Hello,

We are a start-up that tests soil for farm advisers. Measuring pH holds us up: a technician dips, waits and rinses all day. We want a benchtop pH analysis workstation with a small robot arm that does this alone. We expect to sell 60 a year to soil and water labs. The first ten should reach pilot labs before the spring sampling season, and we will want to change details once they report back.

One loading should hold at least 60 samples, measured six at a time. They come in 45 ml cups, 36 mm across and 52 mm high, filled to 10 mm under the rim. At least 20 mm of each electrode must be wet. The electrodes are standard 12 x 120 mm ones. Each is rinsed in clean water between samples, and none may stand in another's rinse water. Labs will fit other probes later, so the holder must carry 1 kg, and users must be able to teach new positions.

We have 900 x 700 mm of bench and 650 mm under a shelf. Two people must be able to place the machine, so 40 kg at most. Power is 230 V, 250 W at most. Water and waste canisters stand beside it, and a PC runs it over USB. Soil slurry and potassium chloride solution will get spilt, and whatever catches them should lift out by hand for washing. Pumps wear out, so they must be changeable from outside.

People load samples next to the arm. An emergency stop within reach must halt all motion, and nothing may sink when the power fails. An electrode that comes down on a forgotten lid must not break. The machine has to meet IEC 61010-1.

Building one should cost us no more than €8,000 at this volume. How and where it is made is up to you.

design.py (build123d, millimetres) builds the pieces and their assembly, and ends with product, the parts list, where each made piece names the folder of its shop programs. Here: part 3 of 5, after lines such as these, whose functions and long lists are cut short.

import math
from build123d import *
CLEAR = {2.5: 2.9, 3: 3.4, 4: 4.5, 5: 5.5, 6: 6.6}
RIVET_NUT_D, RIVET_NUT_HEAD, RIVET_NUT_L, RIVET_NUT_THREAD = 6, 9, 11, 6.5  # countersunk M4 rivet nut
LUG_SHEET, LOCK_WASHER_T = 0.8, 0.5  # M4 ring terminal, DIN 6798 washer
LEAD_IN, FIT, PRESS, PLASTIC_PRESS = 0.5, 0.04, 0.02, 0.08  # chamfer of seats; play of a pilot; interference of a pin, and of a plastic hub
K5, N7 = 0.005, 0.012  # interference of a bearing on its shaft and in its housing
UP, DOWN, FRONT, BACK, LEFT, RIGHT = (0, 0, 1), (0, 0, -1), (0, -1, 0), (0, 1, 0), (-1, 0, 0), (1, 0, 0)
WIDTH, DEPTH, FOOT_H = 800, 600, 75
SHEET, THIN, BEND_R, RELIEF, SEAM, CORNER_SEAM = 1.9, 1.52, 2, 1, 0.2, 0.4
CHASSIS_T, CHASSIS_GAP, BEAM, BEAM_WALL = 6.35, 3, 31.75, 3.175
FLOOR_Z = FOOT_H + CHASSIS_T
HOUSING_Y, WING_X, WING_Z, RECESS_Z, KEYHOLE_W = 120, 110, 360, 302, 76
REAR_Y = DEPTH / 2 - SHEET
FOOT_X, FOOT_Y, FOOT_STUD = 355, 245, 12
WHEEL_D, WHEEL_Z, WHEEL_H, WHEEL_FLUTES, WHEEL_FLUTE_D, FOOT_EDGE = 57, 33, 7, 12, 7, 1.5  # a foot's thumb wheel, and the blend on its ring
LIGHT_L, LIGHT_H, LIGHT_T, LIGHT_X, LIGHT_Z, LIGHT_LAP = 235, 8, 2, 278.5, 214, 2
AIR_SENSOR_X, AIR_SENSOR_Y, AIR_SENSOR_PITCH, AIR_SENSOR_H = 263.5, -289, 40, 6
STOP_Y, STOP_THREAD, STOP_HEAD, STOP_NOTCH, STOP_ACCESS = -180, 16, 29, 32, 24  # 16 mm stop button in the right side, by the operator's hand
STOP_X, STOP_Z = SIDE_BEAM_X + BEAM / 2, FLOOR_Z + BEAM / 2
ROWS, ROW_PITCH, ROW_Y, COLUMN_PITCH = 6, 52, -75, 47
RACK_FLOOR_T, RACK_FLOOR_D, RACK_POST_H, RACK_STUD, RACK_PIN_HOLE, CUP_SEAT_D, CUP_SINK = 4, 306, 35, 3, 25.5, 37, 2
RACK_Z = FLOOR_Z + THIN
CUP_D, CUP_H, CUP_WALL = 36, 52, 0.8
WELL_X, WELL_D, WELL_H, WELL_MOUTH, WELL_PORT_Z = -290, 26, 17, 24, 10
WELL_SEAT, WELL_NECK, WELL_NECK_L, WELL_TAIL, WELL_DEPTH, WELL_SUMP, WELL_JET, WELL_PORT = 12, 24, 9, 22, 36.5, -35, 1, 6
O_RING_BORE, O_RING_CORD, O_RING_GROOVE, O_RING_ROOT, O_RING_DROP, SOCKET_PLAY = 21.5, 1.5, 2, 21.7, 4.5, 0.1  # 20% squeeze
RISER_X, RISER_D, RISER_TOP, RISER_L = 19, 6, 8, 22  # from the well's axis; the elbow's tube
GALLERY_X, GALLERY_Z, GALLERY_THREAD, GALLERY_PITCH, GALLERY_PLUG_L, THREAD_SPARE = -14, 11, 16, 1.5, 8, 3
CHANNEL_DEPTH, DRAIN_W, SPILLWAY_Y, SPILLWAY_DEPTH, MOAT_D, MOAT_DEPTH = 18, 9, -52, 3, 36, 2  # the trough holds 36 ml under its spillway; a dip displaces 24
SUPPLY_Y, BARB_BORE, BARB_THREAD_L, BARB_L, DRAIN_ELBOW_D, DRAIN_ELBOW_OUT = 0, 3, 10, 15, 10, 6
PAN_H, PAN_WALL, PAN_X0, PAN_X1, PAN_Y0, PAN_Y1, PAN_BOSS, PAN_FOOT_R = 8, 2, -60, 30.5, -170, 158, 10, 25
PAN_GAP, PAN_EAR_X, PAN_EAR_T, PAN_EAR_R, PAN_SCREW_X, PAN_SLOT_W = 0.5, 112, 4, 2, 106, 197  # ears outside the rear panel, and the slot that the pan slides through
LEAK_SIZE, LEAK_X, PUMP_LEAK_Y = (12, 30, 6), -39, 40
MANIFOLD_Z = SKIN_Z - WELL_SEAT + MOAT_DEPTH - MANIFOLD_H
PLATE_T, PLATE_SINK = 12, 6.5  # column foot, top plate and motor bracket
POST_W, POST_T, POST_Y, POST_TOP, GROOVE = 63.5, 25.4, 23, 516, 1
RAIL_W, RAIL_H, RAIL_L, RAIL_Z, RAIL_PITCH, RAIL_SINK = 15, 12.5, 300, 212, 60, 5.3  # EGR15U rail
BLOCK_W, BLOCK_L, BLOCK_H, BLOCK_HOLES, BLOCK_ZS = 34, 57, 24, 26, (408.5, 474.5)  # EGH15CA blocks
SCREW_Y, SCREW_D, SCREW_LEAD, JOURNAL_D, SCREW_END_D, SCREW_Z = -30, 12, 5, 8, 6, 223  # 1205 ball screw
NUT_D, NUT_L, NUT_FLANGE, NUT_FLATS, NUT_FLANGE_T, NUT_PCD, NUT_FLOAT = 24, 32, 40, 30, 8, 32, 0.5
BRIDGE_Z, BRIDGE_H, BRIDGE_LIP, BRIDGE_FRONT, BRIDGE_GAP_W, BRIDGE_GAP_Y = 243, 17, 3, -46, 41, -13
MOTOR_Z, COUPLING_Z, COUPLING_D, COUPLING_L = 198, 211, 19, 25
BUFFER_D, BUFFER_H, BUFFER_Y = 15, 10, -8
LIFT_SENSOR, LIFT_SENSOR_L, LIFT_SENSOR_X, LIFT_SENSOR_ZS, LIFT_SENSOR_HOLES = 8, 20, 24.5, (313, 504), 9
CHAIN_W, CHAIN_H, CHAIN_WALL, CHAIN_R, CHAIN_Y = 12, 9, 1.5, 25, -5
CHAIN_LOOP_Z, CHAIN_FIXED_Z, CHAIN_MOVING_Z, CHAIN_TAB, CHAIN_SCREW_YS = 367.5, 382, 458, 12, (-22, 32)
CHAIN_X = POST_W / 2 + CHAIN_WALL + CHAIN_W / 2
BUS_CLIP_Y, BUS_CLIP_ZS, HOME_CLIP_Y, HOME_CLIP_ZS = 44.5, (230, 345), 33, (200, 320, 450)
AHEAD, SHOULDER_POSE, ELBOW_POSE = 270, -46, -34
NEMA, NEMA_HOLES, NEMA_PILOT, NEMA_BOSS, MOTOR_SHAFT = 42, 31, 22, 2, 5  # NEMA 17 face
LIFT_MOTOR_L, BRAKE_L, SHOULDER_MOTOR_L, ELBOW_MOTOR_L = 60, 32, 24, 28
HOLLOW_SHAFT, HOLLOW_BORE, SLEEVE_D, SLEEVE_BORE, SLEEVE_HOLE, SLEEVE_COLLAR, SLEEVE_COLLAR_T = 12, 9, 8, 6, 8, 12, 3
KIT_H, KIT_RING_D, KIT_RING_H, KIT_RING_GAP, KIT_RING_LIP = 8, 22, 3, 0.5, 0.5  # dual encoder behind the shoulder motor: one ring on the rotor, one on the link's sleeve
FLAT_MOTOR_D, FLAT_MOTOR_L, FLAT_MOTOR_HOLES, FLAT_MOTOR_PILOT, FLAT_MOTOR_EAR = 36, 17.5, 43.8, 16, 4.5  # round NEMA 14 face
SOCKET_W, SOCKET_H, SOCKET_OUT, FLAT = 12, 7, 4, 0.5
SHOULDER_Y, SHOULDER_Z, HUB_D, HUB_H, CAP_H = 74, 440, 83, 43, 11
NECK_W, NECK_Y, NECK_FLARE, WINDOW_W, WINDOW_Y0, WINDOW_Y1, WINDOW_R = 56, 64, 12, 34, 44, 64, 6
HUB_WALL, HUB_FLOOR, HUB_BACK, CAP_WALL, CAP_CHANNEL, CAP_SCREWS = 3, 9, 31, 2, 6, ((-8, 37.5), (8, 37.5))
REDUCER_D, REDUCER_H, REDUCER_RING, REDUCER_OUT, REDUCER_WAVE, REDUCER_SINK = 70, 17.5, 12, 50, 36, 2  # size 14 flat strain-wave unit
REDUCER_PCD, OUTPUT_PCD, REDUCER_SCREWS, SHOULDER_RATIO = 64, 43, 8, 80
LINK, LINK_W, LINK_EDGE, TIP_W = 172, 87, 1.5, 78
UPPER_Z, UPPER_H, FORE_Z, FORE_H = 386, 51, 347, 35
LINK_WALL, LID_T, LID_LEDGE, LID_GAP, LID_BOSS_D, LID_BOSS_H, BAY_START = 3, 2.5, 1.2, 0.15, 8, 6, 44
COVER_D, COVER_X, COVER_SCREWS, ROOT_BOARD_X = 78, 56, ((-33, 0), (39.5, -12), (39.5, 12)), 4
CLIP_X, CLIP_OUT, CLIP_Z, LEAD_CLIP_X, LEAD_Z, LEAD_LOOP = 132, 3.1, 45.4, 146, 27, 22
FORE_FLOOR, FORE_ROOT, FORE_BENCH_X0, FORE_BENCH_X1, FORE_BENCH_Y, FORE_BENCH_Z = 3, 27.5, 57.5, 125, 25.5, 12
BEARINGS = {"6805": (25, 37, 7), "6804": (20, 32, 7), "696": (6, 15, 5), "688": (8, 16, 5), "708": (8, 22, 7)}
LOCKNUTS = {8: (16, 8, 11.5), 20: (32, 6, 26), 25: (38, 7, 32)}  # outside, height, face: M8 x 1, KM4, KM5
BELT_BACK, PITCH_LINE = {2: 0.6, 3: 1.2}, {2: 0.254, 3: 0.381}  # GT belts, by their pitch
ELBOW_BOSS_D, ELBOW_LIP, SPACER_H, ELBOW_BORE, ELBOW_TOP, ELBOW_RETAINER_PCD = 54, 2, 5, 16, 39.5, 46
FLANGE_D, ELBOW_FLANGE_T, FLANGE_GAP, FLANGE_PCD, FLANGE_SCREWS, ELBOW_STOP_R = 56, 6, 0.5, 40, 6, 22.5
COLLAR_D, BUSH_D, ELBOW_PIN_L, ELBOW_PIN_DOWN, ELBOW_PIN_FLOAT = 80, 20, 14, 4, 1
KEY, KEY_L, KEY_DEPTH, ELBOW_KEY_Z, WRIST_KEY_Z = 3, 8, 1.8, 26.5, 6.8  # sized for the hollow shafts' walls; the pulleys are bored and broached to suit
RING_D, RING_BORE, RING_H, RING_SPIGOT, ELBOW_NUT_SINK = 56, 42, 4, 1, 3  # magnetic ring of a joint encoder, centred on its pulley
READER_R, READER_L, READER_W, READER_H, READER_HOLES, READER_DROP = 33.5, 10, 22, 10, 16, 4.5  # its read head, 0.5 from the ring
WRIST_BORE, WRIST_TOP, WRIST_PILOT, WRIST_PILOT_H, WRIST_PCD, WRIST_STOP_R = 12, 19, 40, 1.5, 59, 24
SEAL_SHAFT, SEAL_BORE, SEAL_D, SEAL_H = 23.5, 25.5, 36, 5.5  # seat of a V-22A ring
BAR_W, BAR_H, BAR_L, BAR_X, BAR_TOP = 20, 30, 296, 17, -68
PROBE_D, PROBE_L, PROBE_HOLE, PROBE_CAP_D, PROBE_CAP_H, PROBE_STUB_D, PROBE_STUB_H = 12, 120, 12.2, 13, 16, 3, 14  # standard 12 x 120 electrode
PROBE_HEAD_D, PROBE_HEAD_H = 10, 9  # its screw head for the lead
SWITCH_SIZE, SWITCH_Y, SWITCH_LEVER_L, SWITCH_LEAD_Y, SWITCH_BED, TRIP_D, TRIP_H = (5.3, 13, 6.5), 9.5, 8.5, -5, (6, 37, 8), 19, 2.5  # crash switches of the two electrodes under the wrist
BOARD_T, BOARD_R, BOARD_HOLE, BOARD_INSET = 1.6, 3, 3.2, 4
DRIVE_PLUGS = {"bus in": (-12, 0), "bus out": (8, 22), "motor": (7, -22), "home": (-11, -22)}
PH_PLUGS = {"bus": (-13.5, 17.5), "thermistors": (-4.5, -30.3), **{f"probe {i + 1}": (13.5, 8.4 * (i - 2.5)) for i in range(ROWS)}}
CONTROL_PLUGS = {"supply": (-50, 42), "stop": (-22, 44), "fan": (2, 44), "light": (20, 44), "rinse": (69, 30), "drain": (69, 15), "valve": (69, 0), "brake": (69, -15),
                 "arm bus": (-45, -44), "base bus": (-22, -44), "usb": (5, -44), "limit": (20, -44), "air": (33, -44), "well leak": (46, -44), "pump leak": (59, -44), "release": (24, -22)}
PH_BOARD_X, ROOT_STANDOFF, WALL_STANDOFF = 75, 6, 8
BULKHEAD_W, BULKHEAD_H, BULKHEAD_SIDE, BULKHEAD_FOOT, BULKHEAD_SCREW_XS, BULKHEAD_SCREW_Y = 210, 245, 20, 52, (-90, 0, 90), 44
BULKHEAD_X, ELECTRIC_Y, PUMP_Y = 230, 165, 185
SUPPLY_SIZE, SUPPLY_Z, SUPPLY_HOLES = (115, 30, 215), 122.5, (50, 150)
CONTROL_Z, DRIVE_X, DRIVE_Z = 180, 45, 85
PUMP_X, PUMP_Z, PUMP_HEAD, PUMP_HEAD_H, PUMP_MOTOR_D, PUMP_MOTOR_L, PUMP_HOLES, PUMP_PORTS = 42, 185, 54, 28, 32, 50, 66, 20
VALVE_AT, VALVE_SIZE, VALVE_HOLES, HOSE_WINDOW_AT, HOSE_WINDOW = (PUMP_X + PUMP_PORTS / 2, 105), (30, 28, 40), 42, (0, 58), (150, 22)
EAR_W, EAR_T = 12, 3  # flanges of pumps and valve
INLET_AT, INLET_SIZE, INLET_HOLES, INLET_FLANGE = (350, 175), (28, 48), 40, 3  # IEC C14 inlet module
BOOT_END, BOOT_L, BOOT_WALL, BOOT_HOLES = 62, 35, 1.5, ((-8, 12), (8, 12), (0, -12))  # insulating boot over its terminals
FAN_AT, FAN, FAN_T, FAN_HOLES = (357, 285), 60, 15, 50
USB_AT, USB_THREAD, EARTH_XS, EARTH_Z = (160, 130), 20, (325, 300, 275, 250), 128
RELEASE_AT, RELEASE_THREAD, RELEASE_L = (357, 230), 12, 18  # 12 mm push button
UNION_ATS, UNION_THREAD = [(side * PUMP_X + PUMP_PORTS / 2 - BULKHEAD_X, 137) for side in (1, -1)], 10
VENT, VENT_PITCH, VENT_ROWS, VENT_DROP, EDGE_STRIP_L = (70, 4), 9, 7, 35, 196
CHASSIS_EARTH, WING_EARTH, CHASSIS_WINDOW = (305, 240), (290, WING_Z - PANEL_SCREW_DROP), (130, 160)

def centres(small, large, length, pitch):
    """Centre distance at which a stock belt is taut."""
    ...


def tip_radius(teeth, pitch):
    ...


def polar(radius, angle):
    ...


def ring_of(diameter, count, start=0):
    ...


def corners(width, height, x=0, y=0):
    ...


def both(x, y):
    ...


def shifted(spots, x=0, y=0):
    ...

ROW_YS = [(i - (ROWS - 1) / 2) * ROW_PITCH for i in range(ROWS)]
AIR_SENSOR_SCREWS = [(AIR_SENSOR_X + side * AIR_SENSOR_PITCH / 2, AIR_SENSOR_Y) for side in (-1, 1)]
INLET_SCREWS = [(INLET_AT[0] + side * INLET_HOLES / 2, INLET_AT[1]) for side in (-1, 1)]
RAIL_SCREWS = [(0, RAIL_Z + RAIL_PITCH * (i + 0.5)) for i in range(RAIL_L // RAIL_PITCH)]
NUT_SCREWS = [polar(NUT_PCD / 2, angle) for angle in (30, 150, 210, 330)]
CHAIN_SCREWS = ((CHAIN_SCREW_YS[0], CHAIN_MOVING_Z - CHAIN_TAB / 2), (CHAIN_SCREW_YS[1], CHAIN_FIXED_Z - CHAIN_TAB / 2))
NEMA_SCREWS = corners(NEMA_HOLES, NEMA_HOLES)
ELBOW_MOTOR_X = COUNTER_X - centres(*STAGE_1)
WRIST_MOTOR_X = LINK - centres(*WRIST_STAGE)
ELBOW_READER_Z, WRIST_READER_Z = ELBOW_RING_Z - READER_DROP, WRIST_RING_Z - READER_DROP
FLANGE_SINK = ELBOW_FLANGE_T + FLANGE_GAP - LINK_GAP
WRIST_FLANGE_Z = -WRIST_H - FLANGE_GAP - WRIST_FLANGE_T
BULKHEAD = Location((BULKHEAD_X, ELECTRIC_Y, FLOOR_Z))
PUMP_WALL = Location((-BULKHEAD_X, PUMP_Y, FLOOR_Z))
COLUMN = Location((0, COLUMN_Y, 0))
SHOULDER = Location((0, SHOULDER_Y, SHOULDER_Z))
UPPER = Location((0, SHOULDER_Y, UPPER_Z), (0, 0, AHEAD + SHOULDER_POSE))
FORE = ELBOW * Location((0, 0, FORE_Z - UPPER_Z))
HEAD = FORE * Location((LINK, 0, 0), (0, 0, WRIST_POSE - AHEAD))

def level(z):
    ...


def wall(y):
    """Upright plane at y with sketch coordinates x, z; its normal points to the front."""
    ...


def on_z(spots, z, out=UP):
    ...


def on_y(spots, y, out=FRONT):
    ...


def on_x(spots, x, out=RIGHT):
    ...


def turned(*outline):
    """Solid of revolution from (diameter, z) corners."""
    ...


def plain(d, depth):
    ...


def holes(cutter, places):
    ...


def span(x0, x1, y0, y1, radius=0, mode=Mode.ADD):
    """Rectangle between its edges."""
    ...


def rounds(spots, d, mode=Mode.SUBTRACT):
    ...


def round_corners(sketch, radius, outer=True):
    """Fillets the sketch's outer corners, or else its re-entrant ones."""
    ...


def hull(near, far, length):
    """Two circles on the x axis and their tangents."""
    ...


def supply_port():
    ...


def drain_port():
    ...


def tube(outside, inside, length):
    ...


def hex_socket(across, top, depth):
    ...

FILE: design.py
def make_rivet_nut():
    d, neck = RIVET_NUT_D + 0.1, RIVET_NUT_THREAD - RIVET_NUT_L
    return turned((4.5, 0), (RIVET_NUT_HEAD, 0), (d, (d - RIVET_NUT_HEAD) / 2), (d, -BEAM_WALL), (RIVET_NUT_D, -BEAM_WALL), (RIVET_NUT_D, -RIVET_NUT_L), (4, -RIVET_NUT_L), (4, neck), (4.5, neck))


def make_rack_post():
    with BuildPart() as post:
        with BuildSketch():
            RegularPolygon(3, 6, major_radius=False)
        extrude(amount=RACK_POST_H)
        holes(turned((0, 0), (CLEAR[3], 0), (CLEAR[3], -1), (3, -1), (3, -10), (0, -10)), on_z([(0, 0)], RACK_POST_H) + on_z([(0, 0)], 0, DOWN))
    return post.part


def make_earth_lug():
    with BuildPart() as lug:
        with BuildSketch():
            Circle(4)
            span(0, 14, -2, 2)
            rounds([(0, 0)], 4.3)
        extrude(amount=LUG_SHEET)
    return lug.part


def make_key():
    with BuildPart() as key:
        with BuildSketch(Plane.YZ):
            SlotOverall(KEY_L, KEY, rotation=90)
        extrude(amount=KEY)
    return key.part


# ---- Bought parts: drive train
def make_inner_ring(name):
    bore, outside, width = BEARINGS[name]
    return tube(bore + 0.32 * (outside - bore), bore, width)


def make_outer_ring(name):
    bore, outside, width = BEARINGS[name]
    seal, land = bore + 0.32 * (outside - bore) + 0.1, bore + 0.68 * (outside - bore)
    return turned((seal, 0.3), (land, 0.3), (land, 0), (outside, 0), (outside, width), (land, width), (land, width - 0.3), (seal, width - 0.3))


def nema_case(z0, z1):
    with BuildPart() as case:
        with BuildSketch(level(z0)) as outline:
            Rectangle(NEMA, NEMA)
            chamfer(outline.vertices(), 3.5)
        extrude(amount=z1 - z0)
    return case.part


def make_stepper(length, shaft, socket, offset=0):
    """Case with its socket; the face is at z = 0, the socket points along the angle given."""
    with BuildPart() as motor:
        add(nema_case(-length, 0))
        Cylinder(NEMA_PILOT / 2, NEMA_BOSS, align=(Align.CENTER, Align.CENTER, Align.MIN))
        with Locations(Location((0, 0, 0), (0, 0, socket)) * Location((NEMA / 2, offset, SOCKET_H - length))):
            Box(2 * SOCKET_OUT, SOCKET_W, SOCKET_H)
        holes(plain(shaft + 0.1, length + NEMA_BOSS), on_z([(0, 0)], NEMA_BOSS))
        holes(plain(3, 5.5), on_z(NEMA_SCREWS, 0))
    return motor.part


def make_brake():
    with BuildPart() as brake:
        add(nema_case(-BRAKE_L, 0))
        holes(plain(MOTOR_SHAFT + 0.1, BRAKE_L - 4), on_z([(0, 0)], 0))
    return brake.part


def make_kit_encoder():
    with BuildPart() as encoder:
        add(nema_case(0, KIT_H))
        holes(plain(KIT_RING_D + 1, KIT_H), on_z([(0, 0)], KIT_H))
    return encoder.part


def make_rotor(inside, out, d=MOTOR_SHAFT, bore=0, flat=0):
    with BuildPart() as rotor:
        add(turned((bore, -inside), (d, -inside), (d, out - 0.4), (d - 0.8, out), (bore, out)))
        if flat:
            with BuildSketch(level(out)):
                span(d / 2 - FLAT, d, -d, d)
            extrude(amount=-flat, mode=Mode.SUBTRACT)
    return rotor.part


def make_flat_stepper():
    with BuildPart() as motor:
        add(plain(FLAT_MOTOR_D, FLAT_MOTOR_L))
        with BuildSketch():
            SlotCenterToCenter(FLAT_MOTOR_HOLES, 7, rotation=90)
            rounds(both(0, FLAT_MOTOR_HOLES / 2), 3)
        extrude(amount=-FLAT_MOTOR_EAR)
        Cylinder(FLAT_MOTOR_PILOT / 2, 1.5, align=(Align.CENTER, Align.CENTER, Align.MIN))
        with Locations((-FLAT_MOTOR_D / 2, 0, SOCKET_H - FLAT_MOTOR_L)):
            Box(2 * SOCKET_OUT, SOCKET_W, SOCKET_H)
        holes(plain(MOTOR_SHAFT + 0.1, FLAT_MOTOR_L), on_z([(0, 0)], 1.5))
    return motor.part


def make_flexspline():
    """The reducer's fixed ring: flexspline and the crossed-roller bearing's outer race."""
    with BuildPart() as ring:
        add(turned((REDUCER_WAVE + 0.2, 0), (REDUCER_D, 0), (REDUCER_D, -REDUCER_RING), (REDUCER_OUT + 0.1, -REDUCER_RING), (REDUCER_OUT + 0.1, -2), (REDUCER_WAVE + 1, -2), (REDUCER_WAVE + 1, -10), (REDUCER_WAVE + 0.2, -10)))
        holes(plain(CLEAR[3], REDUCER_RING), on_z(ring_of(REDUCER_PCD, REDUCER_SCREWS, 22.5), 0))
    return ring.part


def make_circular_spline():
    """The reducer's output: circular spline and the crossed-roller bearing's inner race."""
    with BuildPart() as ring:
        add(turned((REDUCER_WAVE + 1.1, -2.1), (REDUCER_OUT, -2.1), (REDUCER_OUT, -REDUCER_H), (REDUCER_WAVE + 1.1, -REDUCER_H)))
        holes(plain(3, 6), on_z(ring_of(OUTPUT_PCD, REDUCER_SCREWS), -REDUCER_H, DOWN))
    return ring.part


def d_bore(d):
    with BuildSketch() as bore:
        Circle(d / 2)
        span(d / 2 - FLAT, d, -d, d, mode=Mode.SUBTRACT)
    return bore.sketch


def make_wave_generator():
    with BuildPart() as cam:
        with BuildSketch(level(-3)):
            Circle(REDUCER_WAVE / 2)
            add(d_bore(HOLLOW_SHAFT + FIT), mode=Mode.SUBTRACT)
        extrude(amount=-8)
    return cam.part


def make_pulley(teeth, pitch, belt, bore, margin, flanged=False, hub=(0, 0), keyed=False):
    """Toothed pulley with a keyway or a D-bore; z = 0 is the belt's lower edge, and hub is the diameter and length of a boss under it."""
    radius, z0 = tip_radius(teeth, pitch), -margin - hub[1]
    with BuildPart() as pulley:
        with BuildSketch(level(-margin)):
            Circle(radius)
            rounds(ring_of(2 * radius - 0.2 * pitch, teeth), 0.55 * pitch)
        extrude(amount=belt + 2 * margin)
        if flanged:
            for z in (-margin, belt + 0.3):
                with BuildSketch(level(z)):
                    Circle(radius + 1.7)
                extrude(amount=margin - 0.3)
        if hub[1]:
            with BuildSketch(level(z0)):
                Circle(hub[0] / 2)
            extrude(amount=hub[1])
        with BuildSketch(level(z0)):
            if keyed:
                Circle(bore / 2)
                span(0, bore / 2 + KEY - KEY_DEPTH + 0.1, -KEY / 2, KEY / 2)
            else:
                add(d_bore(bore))
        extrude(amount=belt + margin - z0, mode=Mode.SUBTRACT)
    return pulley.part


def make_joint_pulley(stage, belt, bore, margin, hub, nut_z):
    """Keyed pulley with a land for the bearing's inner ring, a spigot for the encoder's ring and a seat for the locknut."""
    top, z0, outside = belt + margin, -margin - hub[1], LOCKNUTS[bore][0] + 1
    with BuildPart() as pulley:
        add(make_pulley(stage[1], stage[3], belt, bore + FIT / 2, margin, hub=hub, keyed=True))
        add(turned((bore + FIT / 2, top), (RING_BORE - FIT, top), (RING_BORE - FIT, top + RING_SPIGOT), (bore + FIT / 2, top + RING_SPIGOT)))
        add(turned((bore + 3.8, z0), (hub[0] + 1, z0), (hub[0] + 1, z0 + LEAD_IN), (bore + 3.8, z0 + LEAD_IN)), mode=Mode.SUBTRACT)
        if nut_z < top:
            holes(plain(outside, top + RING_SPIGOT - nut_z), on_z([(0, 0)], top + RING_SPIGOT))
    return pulley.part


def make_belt(stage, width):
    small, large, back, distance = tip_radius(stage[0], stage[3]), tip_radius(stage[1], stage[3]), BELT_BACK[stage[3]], centres(*stage)
    with BuildPart() as belt:
        with BuildSketch():
            add(hull(small + back, large + back, distance))
            add(hull(small, large, distance), mode=Mode.SUBTRACT)
        extrude(amount=width)
    return belt.part


def rail_section(play):
    with BuildSketch() as section:
        span(-RAIL_W / 2 - play, RAIL_W / 2 + play, -RAIL_H - play, 0)
        for side in (-1, 1):
            span(side * (RAIL_W / 2 - 1.5 + play), side * RAIL_W, -8.5 + play, -5.5 - play, mode=Mode.SUBTRACT)
    return section.sketch


def make_rail():
    with BuildPart() as rail:
        extrude(rail_section(0), amount=RAIL_L)
        holes(turned((0, 0), (7.5, 0), (7.5, -RAIL_SINK), (CLEAR[4], -RAIL_SINK), (CLEAR[4], -RAIL_H), (0, -RAIL_H)), on_y(shifted(RAIL_SCREWS, y=-RAIL_Z), -RAIL_H))
    return rail.part


def make_rail_block():
    with BuildPart() as block:
        with BuildSketch():
            span(-BLOCK_W / 2, BLOCK_W / 2, -BLOCK_H, -4.5)
            add(rail_section(0.03), mode=Mode.SUBTRACT)
        extrude(amount=BLOCK_L / 2, both=True)
        holes(plain(4, 6), on_y(corners(BLOCK_HOLES, BLOCK_HOLES), -BLOCK_H))
    return block.part


LIFT_BEARING_Z = BRIDGE_Z + BRIDGE_LIP
TOP_BEARING_Z = POST_TOP + PLATE_T - BEARINGS["688"][2] - 3
SCREW_THREAD_Z = LIFT_BEARING_Z - LOCKNUTS[JOURNAL_D][1] - 1

def make_ball_screw():
    top, shoulder = TOP_BEARING_Z + BEARINGS["688"][2] + 1, BRIDGE_Z + BRIDGE_H
    return turned((0, SCREW_Z), (SCREW_END_D - 1, SCREW_Z), (SCREW_END_D, SCREW_Z + LEAD_IN), (SCREW_END_D, SCREW_THREAD_Z), (JOURNAL_D, SCREW_THREAD_Z), (JOURNAL_D, LIFT_BEARING_Z + 1),
                  (JOURNAL_D + K5, LIFT_BEARING_Z + 2), (JOURNAL_D + K5, shoulder), (SCREW_D, shoulder),
                  (SCREW_D, POST_TOP - 2), (JOURNAL_D + 2, POST_TOP - 2), (JOURNAL_D + 2, TOP_BEARING_Z), (JOURNAL_D + K5, TOP_BEARING_Z), (JOURNAL_D + K5, top - LEAD_IN), (JOURNAL_D - 1, top), (0, top))


def make_ball_nut():
    with BuildPart() as nut:
        with BuildSketch():
            Circle(NUT_FLANGE / 2)
            Rectangle(NUT_FLANGE, NUT_FLATS, mode=Mode.INTERSECT)
            rounds(NUT_SCREWS, CLEAR[4])
        extrude(amount=-NUT_FLANGE_T)
        Cylinder(NUT_D / 2, NUT_L, align=(Align.CENTER, Align.CENTER, Align.MIN))
        holes(plain(SCREW_D + 0.1, NUT_L + NUT_FLANGE_T), on_z([(0, 0)], NUT_L))
    return nut.part


def make_coupling():
    """Disc coupling with a clamp hub at each end."""
    d, half = COUPLING_D, COUPLING_L / 2
    return turned((MOTOR_SHAFT, 0), (d, 0), (d, half - 3), (d - 3, half - 3), (d - 3, half + 3), (d, half + 3), (d, COUPLING_L), (SCREW_END_D, COUPLING_L), (SCREW_END_D, half - 1), (MOTOR_SHAFT, half - 1))


def make_buffer():
    return turned((0, -8), (4, -8), (4, 0), (BUFFER_D, 0), (BUFFER_D - 2, BUFFER_H), (0, BUFFER_H))


def make_drag_chain(side):
    """Hanging loop with an end bracket on each leg; side is 1 at the right of the post."""
    moving, fixed = CHAIN_Y - CHAIN_R, CHAIN_Y + CHAIN_R
    with BuildPart() as chain:
        with BuildLine(Plane.YZ.offset(side * CHAIN_X)):
            Line((moving, CHAIN_MOVING_Z), (moving, CHAIN_LOOP_Z))
            ThreePointArc((moving, CHAIN_LOOP_Z), (CHAIN_Y, CHAIN_LOOP_Z - CHAIN_R), (fixed, CHAIN_LOOP_Z))
            Line((fixed, CHAIN_LOOP_Z), (fixed, CHAIN_FIXED_Z))
        with BuildSketch(level(CHAIN_MOVING_Z)), Locations((side * CHAIN_X, moving)):
            Rectangle(CHAIN_W, CHAIN_H)
            Rectangle(CHAIN_W - 2 * CHAIN_WALL, CHAIN_H - 2 * CHAIN_WALL, mode=Mode.SUBTRACT)
        sweep()
        with BuildSketch(Plane.YZ.offset(side * POST_W / 2)):
            for (y, z), leg in zip(CHAIN_SCREWS, (moving, fixed)):
                span(leg, y + math.copysign(5, y - leg), z - CHAIN_TAB / 2, z + CHAIN_TAB / 2)
            rounds(CHAIN_SCREWS, CLEAR[3])
        extrude(amount=side * CHAIN_WALL)
    return chain.part


def make_v_ring():
    """7.5 wide when free, and fitted to 6."""
    d, top = SEAL_SHAFT, SEAL_H + FLANGE_GAP
    return turned((d - 0.7, 0), (d + 5.5, 0), (d + 8, 3), (d + 2.5, 3.6), (d + 9.5, top - 0.7), (d + 9, top), (d + 7.5, top), (d - 0.7, 4.7))


# ---- Bought parts: sensors, electrics and fluids
def make_cable_bush():
    top = FORE_H - FLANGE_SINK - FORE_ROOT - 0.5
    return turned((BUSH_D - 5, -1.5), (BUSH_D + 4, -1.5), (BUSH_D + 4, 0), (BUSH_D + 0.6, 0), (BUSH_D + 0.6, top - 1), (BUSH_D - 1, top), (BUSH_D - 5, top))


def make_shaft_liner():
    """Keeps the arm's cable off the elbow shaft's edge and its locknut."""
    return turned((ELBOW_BORE - 2, -8), (ELBOW_BORE + FIT, -8), (ELBOW_BORE + FIT, 0), (ELBOW_BORE + 6, 0), (ELBOW_BORE + 6, 1), (ELBOW_BORE - 1, 1), (ELBOW_BORE - 2, 0.5))


def make_edge_strip():
    with BuildPart() as strip:
        with BuildSketch(Plane.YZ):
            span(-1.5, SHEET + 1.5, -6, 1.5, 1)
            span(SEAM, SHEET - SEAM, -6, 0, mode=Mode.SUBTRACT)
        extrude(amount=EDGE_STRIP_L / 2, both=True)
    return strip.part


def make_lead_grommet():
    return turned((7.2, -1.5), (WRIST_BORE + 4, -1.5), (WRIST_BORE + 4, 0), (WRIST_BORE + 0.6, 0), (WRIST_BORE + 0.6, 7), (WRIST_BORE - 1, 8), (7.2, 8))


def make_cable_clip():
    """Its pad sticks to a wall at y = 0; the cable snaps in from above."""
    with BuildPart() as clip:
        with BuildSketch(Plane.YZ):
            span(-1, 0, -7, 1.3)
            rounds([(-CLIP_OUT, 0)], 6, Mode.ADD)
            rounds([(-CLIP_OUT, 0)], 4.1)
            span(-3 * CLIP_OUT, 0, 1.3, 4, mode=Mode.SUBTRACT)
        extrude(amount=4, both=True)
    return clip.part


def make_read_head():
    with BuildPart() as head:
        with BuildSketch():
            span(-READER_L / 2, 1, -READER_W / 2, READER_W / 2, 1)
            rounds(both(-2, READER_HOLES / 2), CLEAR[2.5])
        extrude(amount=3)
        Box(READER_L, READER_HOLES - 6, READER_H, align=(Align.CENTER, Align.CENTER, Align.MIN))
    return head.part


def block(width, height, depth, spots, hole):
    """A small unit on z = 0 with its fixing holes."""
    with BuildPart() as unit:
        with BuildSketch():
            RectangleRounded(width, height, 1)
            rounds(spots, hole)
        extrude(amount=depth)
    return unit.part


def make_lift_sensor():
    return block(LIFT_SENSOR, LIFT_SENSOR_L, LIFT_SENSOR, both(0, LIFT_SENSOR_HOLES / 2), CLEAR[2.5])


def make_air_sensor():
    return block(AIR_SENSOR_PITCH + 12, 12, AIR_SENSOR_H, shifted(AIR_SENSOR_SCREWS, -AIR_SENSOR_X, -AIR_SENSOR_Y), CLEAR[4])


def make_leak_sensor():
    with BuildPart() as sensor:
        Box(*LEAK_SIZE, align=(Align.CENTER, Align.CENTER, Align.MIN))
    return sensor.part


def make_output_ring():
    """Pushed onto the cable sleeve down to its lip. Its reading is absolute, so the shoulder needs no homing run."""
    bore = SLEEVE_D - PLASTIC_PRESS
    return turned((bore + 2 * LEAD_IN, -KIT_RING_H), (KIT_RING_D, -KIT_RING_H), (KIT_RING_D, KIT_RING_LIP), (SLEEVE_BORE + 1.4, KIT_RING_LIP), (SLEEVE_BORE + 0.4, 0), (bore, 0), (bore, LEAD_IN - KIT_RING_H))


def make_crash_switch():
    """Its lever is held down."""
    with BuildPart() as switch:
        Box(*SWITCH_SIZE, align=(Align.CENTER, Align.CENTER, Align.MIN))
        with BuildSketch(Plane.YZ):
            span(-2, 0, SWITCH_SIZE[2], SWITCH_BED[2])
            span(-2, SWITCH_LEVER_L, SWITCH_BED[2] - 0.3, SWITCH_BED[2])
        extrude(amount=1.4, both=True)
    return switch.part


def make_light_bar():
    with BuildPart() as bar:
        Box(LIGHT_L - 2, LIGHT_H + 4, 3, align=(Align.CENTER, Align.CENTER, Align.MIN))
    return bar.part


def make_power_supply():
    width, depth, height = SUPPLY_SIZE
    with BuildPart() as supply:
        Box(width, height, depth, align=(Align.CENTER, Align.CENTER, Align.MIN))
        with BuildSketch(level(depth)):  # step over the terminals
            span(-width / 2, width / 2, height / 2 - 14, height / 2)
        extrude(amount=-10, mode=Mode.SUBTRACT)
        with BuildSketch(level(depth)), GridLocations(0, 12, 1, 13):  # vents
            SlotOverall(width - 30, 5)
        extrude(amount=-1, mode=Mode.SUBTRACT)
        holes(plain(4, 5), on_z(corners(*SUPPLY_HOLES), 0, DOWN))
    return supply.part


def ears(pitch):
    with BuildSketch() as flange:
        SlotCenterToCenter(pitch, EAR_W)
        rounds([(side * pitch / 2, 0) for side in (-1, 1)], CLEAR[3])
    return flange.sketch


def make_pump():
    with BuildPart() as pump:
        with BuildSketch():
            RectangleRounded(PUMP_HEAD, PUMP_HEAD, 14)
        extrude(amount=PUMP_HEAD_H)
        add(plain(PUMP_MOTOR_D, PUMP_MOTOR_L))
        with BuildSketch(wall(-PUMP_HEAD / 2)):
            rounds([(side * PUMP_PORTS / 2, PUMP_HEAD_H / 2) for side in (-1, 1)], 5, Mode.ADD)
        extrude(amount=10)
        extrude(ears(PUMP_HOLES), amount=EAR_T)
    return pump.part


def make_valve():
    width, depth, height = VALVE_SIZE
    with BuildPart() as valve:
        Box(width, height, depth, align=(Align.CENTER, Align.CENTER, Align.MIN))
        with BuildSketch(Plane.XZ):
            rounds([(0, depth / 2)], 5, Mode.ADD)
        extrude(amount=height / 2 + 10, both=True)
        extrude(ears(VALVE_HOLES), amount=EAR_T)
    return valve.part


def make_fan():
    with BuildPart() as fan:
        with BuildSketch():
            RectangleRounded(FAN, FAN, 4)
            rounds([(0, 0)], FAN - 3)
            rounds(corners(FAN_HOLES, FAN_HOLES), CLEAR[4])
            Circle(13)
            with PolarLocations(0, 4):
                span(0, FAN / 2 - 1, -1.5, 1.5)
        extrude(amount=FAN_T)
    return fan.part


def make_mains_inlet():
    width, height = INLET_SIZE
    with BuildPart() as inlet:
        with BuildSketch():
            RectangleRounded(INLET_HOLES + 10, height + 6, 4)
            rounds(shifted(INLET_SCREWS, -INLET_AT[0], -INLET_AT[1]), CLEAR[3])
        extrude(amount=-INLET_FLANGE)
        with BuildSketch(level(SHEET + 1)):
            RectangleRounded(width - 0.6, height - 0.6, 2)
        extrude(amount=-45)
        with BuildSketch(level(SHEET + 1)):  # mouth of the C14 plug
            span(-12, 12, -21, -5, 3)
        extrude(amount=-15, mode=Mode.SUBTRACT)
        with BuildSketch(level(SHEET + 1)):  # rocker
            span(-9, 9, 9, 20, 1)
        extrude(amount=3)
    return inlet.part


def make_inlet_boot():
    """Slipped over the back of the inlet; live, neutral and earth leave through its end."""
    width, height = INLET_SIZE[0] - 0.8, INLET_SIZE[1] - 0.8
    with BuildPart() as boot:
        with BuildSketch(level(-BOOT_END)):
            RectangleRounded(width + 2 * BOOT_WALL, height + 2 * BOOT_WALL, 2 + BOOT_WALL)
        extrude(amount=BOOT_L)
        with BuildSketch(level(BOOT_WALL - BOOT_END)):
            RectangleRounded(width, height, 2)
        extrude(amount=BOOT_L, mode=Mode.SUBTRACT)
        holes(plain(4, BOOT_WALL), on_z(BOOT_HOLES, BOOT_WALL - BOOT_END))
    return boot.part


def make_stop_button():
    return turned((0, -28), (STOP_THREAD - 1.5, -28), (STOP_THREAD - 1.5, -10), (STOP_THREAD, -10), (STOP_THREAD, 0), (22, 0), (22, 5), (16, 5), (16, 9), (STOP_HEAD, 9), (STOP_HEAD, 15), (22, 18), (0, 19))


def make_release_button():
    """While it is held, the lift can be jogged up off its lower limit."""
    d = RELEASE_THREAD
    return turned((0, -RELEASE_L), (d - 2, -RELEASE_L), (d - 2, -10), (d, -10), (d, 0), (d + 5, 0), (d + 4, 2), (d - 2, 2), (d - 2, 4), (0, 4.5))


def make_usb_socket():
    with BuildPart() as socket:
        add(turned((0, -22), (USB_THREAD, -22), (USB_THREAD, 0), (USB_THREAD + 5, 0), (USB_THREAD + 4, 2), (0, 2)))
        with BuildSketch(level(2)):
            Rectangle(8.5, 7.8)
        extrude(amount=-9, mode=Mode.SUBTRACT)
    return socket.part


def hose_tail():
    return turned((0, 0), (5, 0), (5, BARB_L - 4), (6, BARB_L - 4), (4.5, BARB_L), (0, BARB_L))


def make_barb(thread, length, inner=0):
    """Hose tail on a hexagon; inner is the length of a second tail behind the thread."""
    with BuildPart() as barb:
        with BuildSketch():
            RegularPolygon(thread / 2 + 2, 6, major_radius=False)
        extrude(amount=4)
        add(plain(thread, length))
        add(hose_tail())
        if inner:
            add(plain(5, length + inner))
        holes(plain(BARB_BORE, BARB_L + length + inner), on_z([(0, 0)], BARB_L))
    return barb.part


def make_drain_elbow():
    """Swivel hose tail that points to -x, across its M6 stud."""
    with BuildPart() as elbow:
        add(turned((0, -BARB_THREAD_L), (6, -BARB_THREAD_L), (6, 0), (DRAIN_ELBOW_D, 0), (DRAIN_ELBOW_D, DRAIN_ELBOW_D), (0, DRAIN_ELBOW_D)))
        with Locations(*on_x([(0, DRAIN_ELBOW_OUT)], 0, LEFT)):
            add(hose_tail())
        holes(plain(BARB_BORE + 0.4, BARB_THREAD_L + DRAIN_ELBOW_OUT + 2), on_z([(0, 0)], -BARB_THREAD_L, DOWN))
        holes(plain(BARB_BORE, BARB_L), on_x([(0, DRAIN_ELBOW_OUT)], -BARB_L, LEFT))
    return elbow.part


def make_gallery_plug():
    with BuildPart() as stopper:
        add(plain(GALLERY_THREAD, GALLERY_PLUG_L))
        add(hex_socket(GALLERY_THREAD / 2, 0, GALLERY_PLUG_L / 2), mode=Mode.SUBTRACT)
    return stopper.part


def make_o_ring():
    with BuildPart() as ring:
        Torus((O_RING_BORE + O_RING_CORD) / 2, O_RING_CORD / 2)
    return ring.part


def make_rinse_elbow():
    """Swivel push-in elbow, the well's overflow; the origin is on the well's wall, and its M6 stud points to -x."""
    reach, bore = RISER_X - WELL_D / 2, WELL_PORT - 2
    with BuildPart() as elbow:
        with Locations((reach, 0, 0)):
            add(turned((0, 4.5), (7, 4.5), (9, 3.5), (9, -6), (10, -6), (10, 0.5 - WELL_PORT_Z), (0, 0.5 - WELL_PORT_Z)))
        with Locations(*on_x([(0, 0)], 0, LEFT)):
            add(turned((0, 3.5), (WELL_PORT, 3.5), (WELL_PORT, 0), (7.5, 0), (7.5, -reach), (0, -reach)))
        holes(plain(bore, reach + 3.5), on_x([(0, 0)], -3.5, LEFT))
        holes(turned((0, 0), (RISER_D, 0), (RISER_D, 0.5 - RISER_TOP), (RISER_D - 1.5, 0.5 - RISER_TOP), (RISER_D - 1.5, -WELL_PORT_Z - 2), (0, -WELL_PORT_Z - 2)), on_z([(reach, 0)], 0.5 - WELL_PORT_Z, DOWN))
    return elbow.part


def make_riser():
    return tube(RISER_D, RISER_D - 1.5, RISER_L)


def make_foot():
    """Levelling foot: a fluted thumb wheel in an open frame sets its pad."""
    with BuildPart() as foot:
        with BuildSketch() as ring:
            Circle(36)
            SlotOverall(84, 46, rotation=90)
            round_corners(ring, 10, outer=False)
        extrude(amount=23)
        fillet(foot.edges().group_by(Axis.Z)[0], FOOT_EDGE)
        holes(plain(54, 12), on_z([(0, 0)], 23))
        with BuildSketch(Plane.YZ):
            for side in (-1, 1):
                with BuildLine():
                    Polyline(*[(side * y, z) for y, z in ((29, 23), (41, 23), (41, 51), (26, 59), (20, 59), (20, 44), (29, 44))], close=True)
                make_face()
        pillars = extrude(amount=12.5, both=True, mode=Mode.PRIVATE)
        with BuildSketch():
            SlotOverall(82, 44, rotation=90)
        add(pillars & extrude(amount=FOOT_H, mode=Mode.PRIVATE))
        add(turned((0, 11), (46, 11), (50, 22), (24, 29), (24, 43), (52, 43), (55, 60), (50, 60), (50, 62), (58, 62), (58, FOOT_H),
                   (FOOT_STUD, FOOT_H), (FOOT_STUD, FOOT_H + 20), (0, FOOT_H + 20)))
        with BuildSketch(level(WHEEL_Z)):
            Circle(WHEEL_D / 2)
            rounds(ring_of(WHEEL_D, WHEEL_FLUTES, 180 / WHEEL_FLUTES), WHEEL_FLUTE_D)
        extrude(amount=WHEEL_H)
    return foot.part


def make_cup():
    inside = CUP_D - 2 * CUP_WALL
    return turned((0, 0), (CUP_D - 2, 0), (CUP_D, 1), (CUP_D, CUP_H), (inside, CUP_H), (inside, 1.6), (0, 1))


def make_electrode():
    return turned((0, -PROBE_L), (PROBE_D - 5, -PROBE_L), (PROBE_D, 2 - PROBE_L), (PROBE_D, 0), (PROBE_HEAD_D, 0), (PROBE_HEAD_D, PROBE_HEAD_H), (0, PROBE_HEAD_H))


def make_electrode_cap():
    """The lead's screw plug; it rests on the bar and so sets the electrode's height."""
    return turned((0, PROBE_HEAD_H + 1), (PROBE_HEAD_D, PROBE_HEAD_H + 1), (PROBE_HEAD_D, 0), (PROBE_CAP_D, 0), (PROBE_CAP_D, PROBE_CAP_H - 0.5), (PROBE_CAP_D - 1, PROBE_CAP_H),
                  (PROBE_STUB_D, PROBE_CAP_H), (PROBE_STUB_D - 0.6, PROBE_CAP_H + PROBE_STUB_H), (0, PROBE_CAP_H + PROBE_STUB_H))


# ---- Cables and hoses
def facing_back(frame, x, z):
    return frame * on_y([(x, z)], WALL_STANDOFF, BACK)[0]


WORLD = Location()
CONTROL, LIFT_DRIVE, SHOULDER_DRIVE = facing_back(BULKHEAD, 0, CONTROL_Z), facing_back(BULKHEAD, -DRIVE_X, DRIVE_Z), facing_back(BULKHEAD, DRIVE_X, DRIVE_Z)
ELBOW_DRIVE, WRIST_DRIVE = (link * Location((ROOT_BOARD_X, 0, ROOT_STANDOFF)) for link in (UPPER, FORE))
PH_INPUT = FORE * Location((PH_BOARD_X, 0, FORE_BENCH_Z))
CAP_CABLE_Z, CAP_CABLE_X, CAP_CABLE_TURN_Y = HUB_H + 6.4, (NECK_W + WINDOW_W) / 4, -21
POST_CABLE_X = POST_W / 2 + CLIP_OUT
FORE_TAPER = math.degrees(math.asin((LINK_W - TIP_W) / (2 * LINK)))
LEAD_CLIPS = {side: FORE * Location((0, 0, 0), (0, 0, -side * FORE_TAPER)) * Location((LEAD_CLIP_X, side * (LINK_W / 2 - LINK_WALL), LEAD_Z), (0, 0, 90 - 90 * side)) for side in (-1, 1)}
POST_CLIPS = [COLUMN * Plane((side * POST_W / 2, y, z), x_dir=(0, 0, -side), z_dir=BACK).location
              for side, y, zs in ((-1, BUS_CLIP_Y, BUS_CLIP_ZS), (1, BUS_CLIP_Y, BUS_CLIP_ZS), (1, HOME_CLIP_Y, HOME_CLIP_ZS)) for z in zs]
PUMP_PAN, MANIFOLD = PUMP_WALL * Location((0, SHEET + PAN_GAP, BEAM)), Location((WELL_X, ROW_Y, MANIFOLD_Z))
WATER_IN = tuple((MANIFOLD * supply_port() * Location((0, 0, BARB_L))).position)
WASTE_OUT = tuple((MANIFOLD * drain_port() * Location((-BARB_L, 0, DRAIN_ELBOW_OUT))).position)


def leg(body, frame, *points):
    """Corners of a cable on one body; a fourth number is the bend radius there."""
    return [(body, (frame * Location(point[:3])).position, point[3:]) for point in points]


def plug(body, frame, spot, rise):
    """A cable's end in a board's socket, and its first corner above it."""
    return leg(body, frame, (*spot, BOARD_T), (*spot, BOARD_T + rise))


def cable(d, finish, way):
    """Rounds a cable's corners to a little over three diameters."""
    through = [[way[0][0], way[0][1], (way[1][1] - way[0][1]).normalized()]]
    for (_, before, _), (body, corner, own), (_, after, _) in zip(way, way[1:], way[2:]):
        entry, leave = (corner - before).normalized(), (after - corner).normalized()
        run = (own[0] if own else 3.1 * d) * math.tan(math.radians(entry.get_angle(leave)) / 2)
        for point, heading in ((corner - entry * run, entry), (corner + leave * run, leave)):
            if (point - through[-1][1]).length > 0.7:
                through.append([body, point, heading])
    through.append([way[-1][0], way[-1][1], (way[-1][1] - way[-2][1]).normalized()])
    return {"d": d, "finish": finish, "through": [[body, [round(v, 3) for v in point], [round(v, 4) for v in heading]] for body, point, heading in through]}


def up_the_column(side, z):
    """In at the column's window, up beside the post, through a drag chain and under the orange cap."""
    x, loop, turn = side * CHAIN_X, CHAIN_LOOP_Z - CHAIN_R, CHAIN_FIXED_Z + 15
    return (leg("frame", COLUMN, (side * POST_CABLE_X, BUS_CLIP_Y, z), (side * POST_CABLE_X, BUS_CLIP_Y, turn), (x, CHAIN_Y + CHAIN_R, turn), (x, CHAIN_Y + CHAIN_R, loop, CHAIN_R))
            + leg("carriage", COLUMN, (x, CHAIN_Y - CHAIN_R, loop, CHAIN_R), (x, CHAIN_Y - CHAIN_R, CHAIN_MOVING_Z + 3), (x, CAP_CABLE_TURN_Y, SHOULDER_Z + CAP_CABLE_Z))
            + leg("carriage", SHOULDER, (side * CAP_CABLE_X, NECK_Y + 10, CAP_CABLE_Z)))


def probe_lead(row):
    """From an electrode's cap down to the bar, along it, up the wrist shaft, through a slack loop that takes the wrist's turn and a clip, and round the motor to the pH board."""
    y, side, rank = ROW_YS[row], math.copysign(1, ROW_YS[row]), int(abs(ROW_YS[row]) // ROW_PITCH)
    top, lane, low = BAR_TOP + PROBE_CAP_H + PROBE_STUB_H, BAR_X - 8.5, BAR_TOP + 5 - 1.9 * rank
    bore = polar(2.6, side * (30 + 60 * rank))
    way = [(BAR_X, y, top), (BAR_X, y, top + 6.5), (lane, y - side * 8.5, top + 6.5), (lane, y - side * 8.5, low)]
    if rank:  # between the trip collar and the stem
        way += [(lane, side * 48, low), *[(BAR_X - TRIP_D / 2 - 1.5, side * along, low) for along in (34, 12)]]
    past = -side * (20.5 + 1.9 * rank)
    loop, (across, rise) = LEAD_LOOP + 1.9 * rank, polar(1.05, 90 + 120 * rank)
    return cable(1.8, "black rubber", leg("head", HEAD, *way, (*bore, low), (*bore, WRIST_FLANGE_Z)) + leg("forearm", HEAD, (*bore, LEAD_Z))
                 + leg("forearm", FORE, (LINK + loop, -side * 4, LEAD_Z, 10), (LINK + loop, -side * (loop + 4), LEAD_Z, 14))
                 + leg("forearm", LEAD_CLIPS[-side], *[(along * side, across - CLIP_OUT, rise) for along in (-8, 8)])
                 + leg("forearm", FORE, (WRIST_MOTOR_X + 8, past, LEAD_Z), (WRIST_MOTOR_X - 12, past, LEAD_Z - rank)) + plug("forearm", PH_INPUT, PH_PLUGS[f"probe {ROWS - row}"], 10)[::-1])

def wiring():
    def fixed(*points):
        return leg("frame", WORLD, *points)

    def control(name, rise):
        return plug("frame", CONTROL, CONTROL_PLUGS[name], rise)

    def drive(frame, name, rise, body="frame"):
        return plug(body, frame, DRIVE_PLUGS[name], rise)

    terminal_y, terminal_z, over = ELECTRIC_Y - SUPPLY_SIZE[1] + 5, FLOOR_Z + SUPPLY_Z + SUPPLY_SIZE[2] / 2 - 14, FLOOR_Z + BULKHEAD_H + 12
    (inlet_x, inlet_z), inlet_y = INLET_AT, REAR_Y - 42
    lug_out = LOCK_WASHER_T + LUG_SHEET / 2
    chassis_lug = (CHASSIS_EARTH[0] - 14, CHASSIS_EARTH[1], FLOOR_Z + lug_out)
    wing_lug, clip_y = (WING_EARTH[0], REAR_Y - SHEET - lug_out, WING_EARTH[1] - 14), LINK_W / 2 - LINK_WALL - CLIP_OUT
    port_y, port_z, low = PUMP_Y + SHEET + PUMP_HEAD_H / 2, FLOOR_Z + PUMP_Z - PUMP_HEAD / 2 - 10, FLOOR_Z + HOSE_WINDOW_AT[1]
    rinse_x, drain_x, port, motor_z = PUMP_X - BULKHEAD_X, -PUMP_X - BULKHEAD_X, PUMP_PORTS / 2, FLOOR_Z + PUMP_Z
    tabs_y = PUMP_Y + SHEET - PUMP_MOTOR_L
    valve_x, valve_z, valve_half = VALVE_AT[0] - BULKHEAD_X, FLOOR_Z + VALVE_AT[1], VALVE_SIZE[2] / 2 + 10
    (barb_x, feed_y, feed_z), (_, waste_y, outlet_z), union_y, union_z = WATER_IN, WASTE_OUT, DEPTH / 2 - 22, UNION_ATS[0][1]
    hose_x, waste_z = barb_x - 20, feed_z + 10.5
    leak_x, leak_y, leak_z = WELL_X + LEAK_X, ROW_Y + SPILLWAY_Y + LEAK_SIZE[1] / 2, RACK_Z + LEAK_SIZE[2] / 2
    pan_y, pan_z, kit_z = PUMP_Y + SHEET + PAN_GAP + PUMP_LEAK_Y, FLOOR_Z + BEAM + PAN_WALL + LEAK_SIZE[2] / 2, HUB_FLOOR + SHOULDER_MOTOR_L + KIT_H / 2
    motor_socket, sensor_y, (limit_z, home_z) = MOTOR_Z - LIFT_MOTOR_L + SOCKET_H, POST_Y - LIFT_SENSOR / 2, LIFT_SENSOR_ZS
    switch_y, switch_z = SWITCH_Y + SWITCH_LEAD_Y, BAR_TOP - SWITCH_BED[2] + SWITCH_SIZE[2]

    def to_terminal(x):
        return (x, terminal_y, over), (x, terminal_y, terminal_z)

    def from_stud(i, out=4):
        return (EARTH_XS[i], REAR_Y - lug_out, EARTH_Z + 14), (EARTH_XS[i], REAR_Y - out, EARTH_Z + 32)

    def past_the_belts(side):
        return [(x, side * y, CLIP_Z) for x, y in ((62, 26.5), (103, 26.5), (CLIP_X - 12, clip_y), (CLIP_X + 13, clip_y))]

    return [
        # Mains: live, neutral and earth; the inlet's earth has a stud to itself, and so have the bonds to supply, shell and chassis
        cable(2.4, "brown plastic", fixed((inlet_x + 8, inlet_y, inlet_z + 12), (inlet_x + 8, 222, inlet_z + 12), (inlet_x + 8, 222, over), *to_terminal(278))),
        cable(2.4, "blue plastic", fixed((inlet_x - 8, inlet_y, inlet_z + 12), (inlet_x - 8, 222, inlet_z + 12), (inlet_x - 8, 222, over), *to_terminal(268))),
        cable(2.4, "green plastic", fixed(*from_stud(0, INLET_FLANGE + 12), (EARTH_XS[0], 226, inlet_z - 12), (inlet_x, 226, inlet_z - 12), (inlet_x, inlet_y, inlet_z - 12))),
        cable(2.4, "green plastic", fixed(*from_stud(1), (318, 222, 170), (318, 222, over), *to_terminal(258))),
        cable(2.4, "green plastic", fixed(*from_stud(2), (310, 280, 185), (310, 280, 285), (WING_EARTH[0], 290, 310), wing_lug)),
        cable(2.4, "green plastic", fixed(*from_stud(3), (EARTH_XS[3], CHASSIS_EARTH[1], 152), (EARTH_XS[3], CHASSIS_EARTH[1], FLOOR_Z + 4), chassis_lug)),
        # 24 V and the controller's own leads
        *[cable(2.4, colour, plug("frame", CONTROL, (CONTROL_PLUGS["supply"][0] + step, CONTROL_PLUGS["supply"][1]), 24) + fixed((x + 45, 199, over), *to_terminal(x)))
          for colour, step, x in (("red plastic", -2.5, 230), ("black plastic", 2.5, 215))],
        cable(4, "black plastic", control("stop", 34) + fixed((326, 212, 300), (326, 212, STOP_Z), (348, 196, STOP_Z), (348, STOP_Y, STOP_Z), (STOP_X - 28, STOP_Y, STOP_Z))),
        cable(2.5, "black plastic", control("fan", 45) + fixed((FAN_AT[0], 255, FAN_AT[1]), (FAN_AT[0], REAR_Y - FAN_T, FAN_AT[1]))),
        cable(2.5, "black plastic", control("light", 24) + fixed((165, 199, over), (165, 145, over), (165, 145, LIGHT_Z), (165, HOUSING_Y + SHEET + 3, LIGHT_Z))),
        cable(3.5, "black plastic", control("usb", 45) + fixed((USB_AT[0], 245, USB_AT[1]), (USB_AT[0], DEPTH / 2 - 22, USB_AT[1]))),
        cable(2.5, "black plastic", control("air", 52) + fixed((197, 226, 90), (339, 212, 90), (339, AIR_SENSOR_Y, FLOOR_Z + 3), (AIR_SENSOR_X + AIR_SENSOR_PITCH / 2 + 6, AIR_SENSOR_Y, FLOOR_Z + 3))),
        cable(2.5, "black plastic", control("well leak", 66)
              + fixed((150, 257, 90), (-340, 257, 90), (-340, 110, 93), (-340, 70, 93), (leak_x, 45, leak_z), (leak_x, leak_y, leak_z))),
        cable(2.5, "black plastic", control("pump leak", 72) + fixed((90, 280, 215), (-100, 280, 215), (-BULKHEAD_X, pan_y, 165), (-BULKHEAD_X, PUMP_Y + 10, 140), (-BULKHEAD_X, PUMP_Y + 10, pan_z), (-BULKHEAD_X, pan_y - LEAK_SIZE[1] / 2, pan_z))),
        # A pump's lead hangs in a loop, and follows it out of the hatch to be unplugged
        *[cable(3, "black plastic", control(name, rise)
                + fixed((90, y, z), (-95, y, z), (-95, run, z), (-140, run, z), (-140, run, loop), (x, tabs_y - 11, loop), (x, tabs_y - 11, motor_z), (x, tabs_y, motor_z)))
          for name, rise, y, z, run, loop, x in (("rinse", 30, 262, 279, 152, 165, rinse_x), ("drain", 36, 268, 275, 146, 155, drain_x))],
        cable(3, "black plastic", control("valve", 42) + fixed((90, 274, 250), (-95, 274, 250), (-115, port_y + 9, valve_z), (valve_x + VALVE_SIZE[0] / 2, port_y + 9, valve_z))),
        # Lift: bus, motor with encoder, brake, home, lower limit and its release
        cable(4, "grey plastic", control("base bus", 26) + drive(LIFT_DRIVE, "bus in", 26)[::-1]),
        cable(4, "grey plastic", drive(LIFT_DRIVE, "bus out", 18) + drive(SHOULDER_DRIVE, "bus in", 18)[::-1]),
        cable(4, "black plastic", drive(LIFT_DRIVE, "motor", 82) + leg("frame", COLUMN, (41, 74, motor_socket), (41, SCREW_Y, motor_socket), (NEMA / 2 + SOCKET_OUT, SCREW_Y, motor_socket))),
        cable(3, "black plastic", control("brake", 48) + leg("frame", COLUMN, (85, 68, 131), (40, 68, 131), (40, SCREW_Y, 131), (NEMA / 2, SCREW_Y, 131))),
        cable(2.5, "black plastic", drive(LIFT_DRIVE, "home", 88)
              + leg("frame", COLUMN, (43, 80, 159), (43, HOME_CLIP_Y, 159), (43, HOME_CLIP_Y, 172), *[(POST_CABLE_X, HOME_CLIP_Y, z) for z in (188, 335)], *[(44, HOME_CLIP_Y, z) for z in (355, 412)],
                    *[(POST_CABLE_X, HOME_CLIP_Y, z) for z in (435, home_z - 20)], (43, sensor_y, home_z), (LIFT_SENSOR_X + LIFT_SENSOR / 2, sensor_y, home_z))),
        cable(2.5, "black plastic", control("limit", 60)
              + leg("frame", COLUMN, (40, 80, 154), (40, 34, 154), (40, 34, 250), (40, sensor_y, 265), (LIFT_SENSOR_X, sensor_y, 265), (LIFT_SENSOR_X, sensor_y, limit_z - LIFT_SENSOR_L / 2))),
        cable(2.5, "black plastic", control("release", 72) + fixed((RELEASE_AT[0], 256, RELEASE_AT[1]), (RELEASE_AT[0], DEPTH / 2 - RELEASE_L, RELEASE_AT[1]))),
        # Shoulder: motor and encoder; the cores of its absolute reading branch off at the drive
        cable(4, "black plastic", drive(SHOULDER_DRIVE, "motor", 96) + leg("frame", COLUMN, (-36, 92, 140)) + up_the_column(-1, 140)
              + leg("carriage", SHOULDER, (-CAP_CABLE_X, 0, CAP_CABLE_Z), (-CAP_CABLE_X - 1, 0, HUB_FLOOR + SHOULDER_MOTOR_L - SOCKET_H / 2))),
        cable(2.5, "black plastic", drive(SHOULDER_DRIVE, "home", 16) + drive(SHOULDER_DRIVE, "motor", 16)[::-1]),
        cable(2, "black plastic", leg("carriage", SHOULDER, (-NEMA / 2, -12, kit_z), (-32, -12, kit_z), (-32, 0, kit_z - 11), (-NEMA / 2 - SOCKET_OUT, 0, kit_z - 11))),
        # Arm bus: controller, elbow drive, wrist drive, pH board
        cable(4, "grey plastic", control("arm bus", 100) + leg("frame", COLUMN, (90, 86, 137), (36, 86, 137)) + up_the_column(1, 137)
              + leg("carriage", SHOULDER, (CAP_CABLE_X, 27, CAP_CABLE_Z), (0, 0, CAP_CABLE_Z)) + leg("upper link", UPPER, (0, 0, 28)) + drive(ELBOW_DRIVE, "bus in", 5.5, "upper link")[::-1]),
        cable(4, "grey plastic", drive(ELBOW_DRIVE, "bus out", 17, "upper link") + leg("upper link", UPPER, (46, 26.5, 25), *past_the_belts(1), (LINK + 2.9, -4, CLIP_Z))
              + leg("forearm", FORE, (0, 0, 28)) + drive(WRIST_DRIVE, "bus in", 5.5, "forearm")[::-1]),
        cable(4, "grey plastic", drive(WRIST_DRIVE, "bus out", 14.5, "forearm") + leg("forearm", FORE, (40, 30, 24.5)) + plug("forearm", PH_INPUT, PH_PLUGS["bus"], 14.5)[::-1]),
        # Elbow and wrist: motor, joint encoder
        cable(3.5, "black plastic", drive(ELBOW_DRIVE, "motor", 17, "upper link") + leg("upper link", UPPER, (29, -25, 25), (42, -24, 11.5), (ELBOW_MOTOR_X - 17.5, -23.5, 11.5))),
        cable(2.5, "black plastic", drive(ELBOW_DRIVE, "home", 10, "upper link")
              + leg("upper link", UPPER, (10, -31, 20), (47, -30, 27), *past_the_belts(-1), (190, -28, 46.9), (LINK + READER_R + 2.5, -2, 46.9), (LINK + READER_R + 2.5, 0, ELBOW_READER_Z + READER_H))),
        cable(3.5, "black plastic", drive(WRIST_DRIVE, "motor", 14.5, "forearm") + leg("forearm", FORE, (52, -26, 23), (70, 0, 24.4), (WRIST_MOTOR_X - FLAT_MOTOR_D / 2 - SOCKET_OUT, 0, 24.4))),
        cable(2.5, "black plastic", drive(WRIST_DRIVE, "home", 10, "forearm")
              + leg("forearm", FORE, (10, -31, 19), (50, -31, 19), (80, -26, 21.5), (128, -26, 21.5), (LINK - READER_R - 2.5, 0, 26.5), (LINK - READER_R - 2.5, 0, WRIST_READER_Z + READER_H))),
        # Crash switches: from one to the other, and up the middle of the wrist shaft to the drive's spare input
        cable(1.2, "black plastic", leg("head", HEAD, *[(BAR_X, side * (SWITCH_Y - SWITCH_SIZE[1] / 2), switch_z - 2) for side in (-1, 1)])),
        cable(1.2, "black plastic", leg("head", HEAD, (BAR_X, switch_y, switch_z), (BAR_X, switch_y, BAR_TOP + 2.5), (BAR_X - 8, 0, BAR_TOP + 1), (0, 0, BAR_TOP + 1), (0, 0, WRIST_FLANGE_Z))
              + leg("forearm", FORE, (LINK, 0, LEAD_Z + 3), (135, -21, LEAD_Z + 3), (60, -21, LEAD_Z + 3), (50, -23, 26)) + drive(WRIST_DRIVE, "motor", 18, "forearm")[::-1]),
        *[probe_lead(row) for row in range(ROWS)],
        *[cable(1.2, "black plastic", plug("forearm", PH_INPUT, PH_PLUGS["thermistors"], rise) + plug("forearm", PH_INPUT, PH_PLUGS[name], rise)[::-1]) for name, rise in (("probe 3", 7.5), ("probe 4", 6))],
        # Hoses: water in, valve, rinse pump, wells; wells, drain pump, waste out. The ties that hold them on their barbs are left off
        cable(6, "white silicone", fixed((valve_x, union_y, union_z), (valve_x, port_y, union_z, 18), (valve_x, port_y, valve_z - valve_half + 1))),
        cable(6, "white silicone", fixed((valve_x, port_y, valve_z + valve_half), (rinse_x + port, port_y, port_z))),
        cable(6, "white silicone", fixed((rinse_x - port, port_y, port_z), (rinse_x - port, port_y, low), (rinse_x - port, 148, low), (-290, 148, feed_z), (hose_x, 148, feed_z), (hose_x, feed_y, feed_z), WATER_IN)),
        cable(6, "white silicone", fixed(WASTE_OUT, (hose_x, waste_y, outlet_z), (hose_x, -150, waste_z), (hose_x, 158, waste_z), (-322, 158, waste_z), (drain_x - port, 158, low), (drain_x - port, port_y, low), (drain_x - port, port_y, port_z))),
        cable(6, "white silicone", fixed((drain_x + port, port_y, port_z), (drain_x + port, port_y, union_z), (drain_x + port, union_y, union_z))),
    ]


def over_column(x):
    """Joint values, from the pose as drawn, that hold the probes over the column of cups at x, with the elbow turned away from the wings."""
    dx, dy = x - BAR_X, ROW_Y - SHOULDER_Y
    half = math.copysign(math.degrees(math.acos(math.hypot(dx, dy) / (2 * LINK))), -dx)
    shoulder, elbow = math.degrees(math.atan2(dx, -dy)) + half - SHOULDER_POSE, -2 * half - ELBOW_POSE
    return {"shoulder": round(shoulder, 2), "elbow": round(elbow, 2), "wrist": round(-shoulder - elbow, 2)}


def at(frame, places):
    return [frame * place for place in places]


def lifted(frame, z, x=0, turn=0):
    return frame * Location((x, 0, z), (0, 0, turn))


def flipped(frame, z, x=0):
    return frame * Location((x, 0, z), (180, 0, 0))
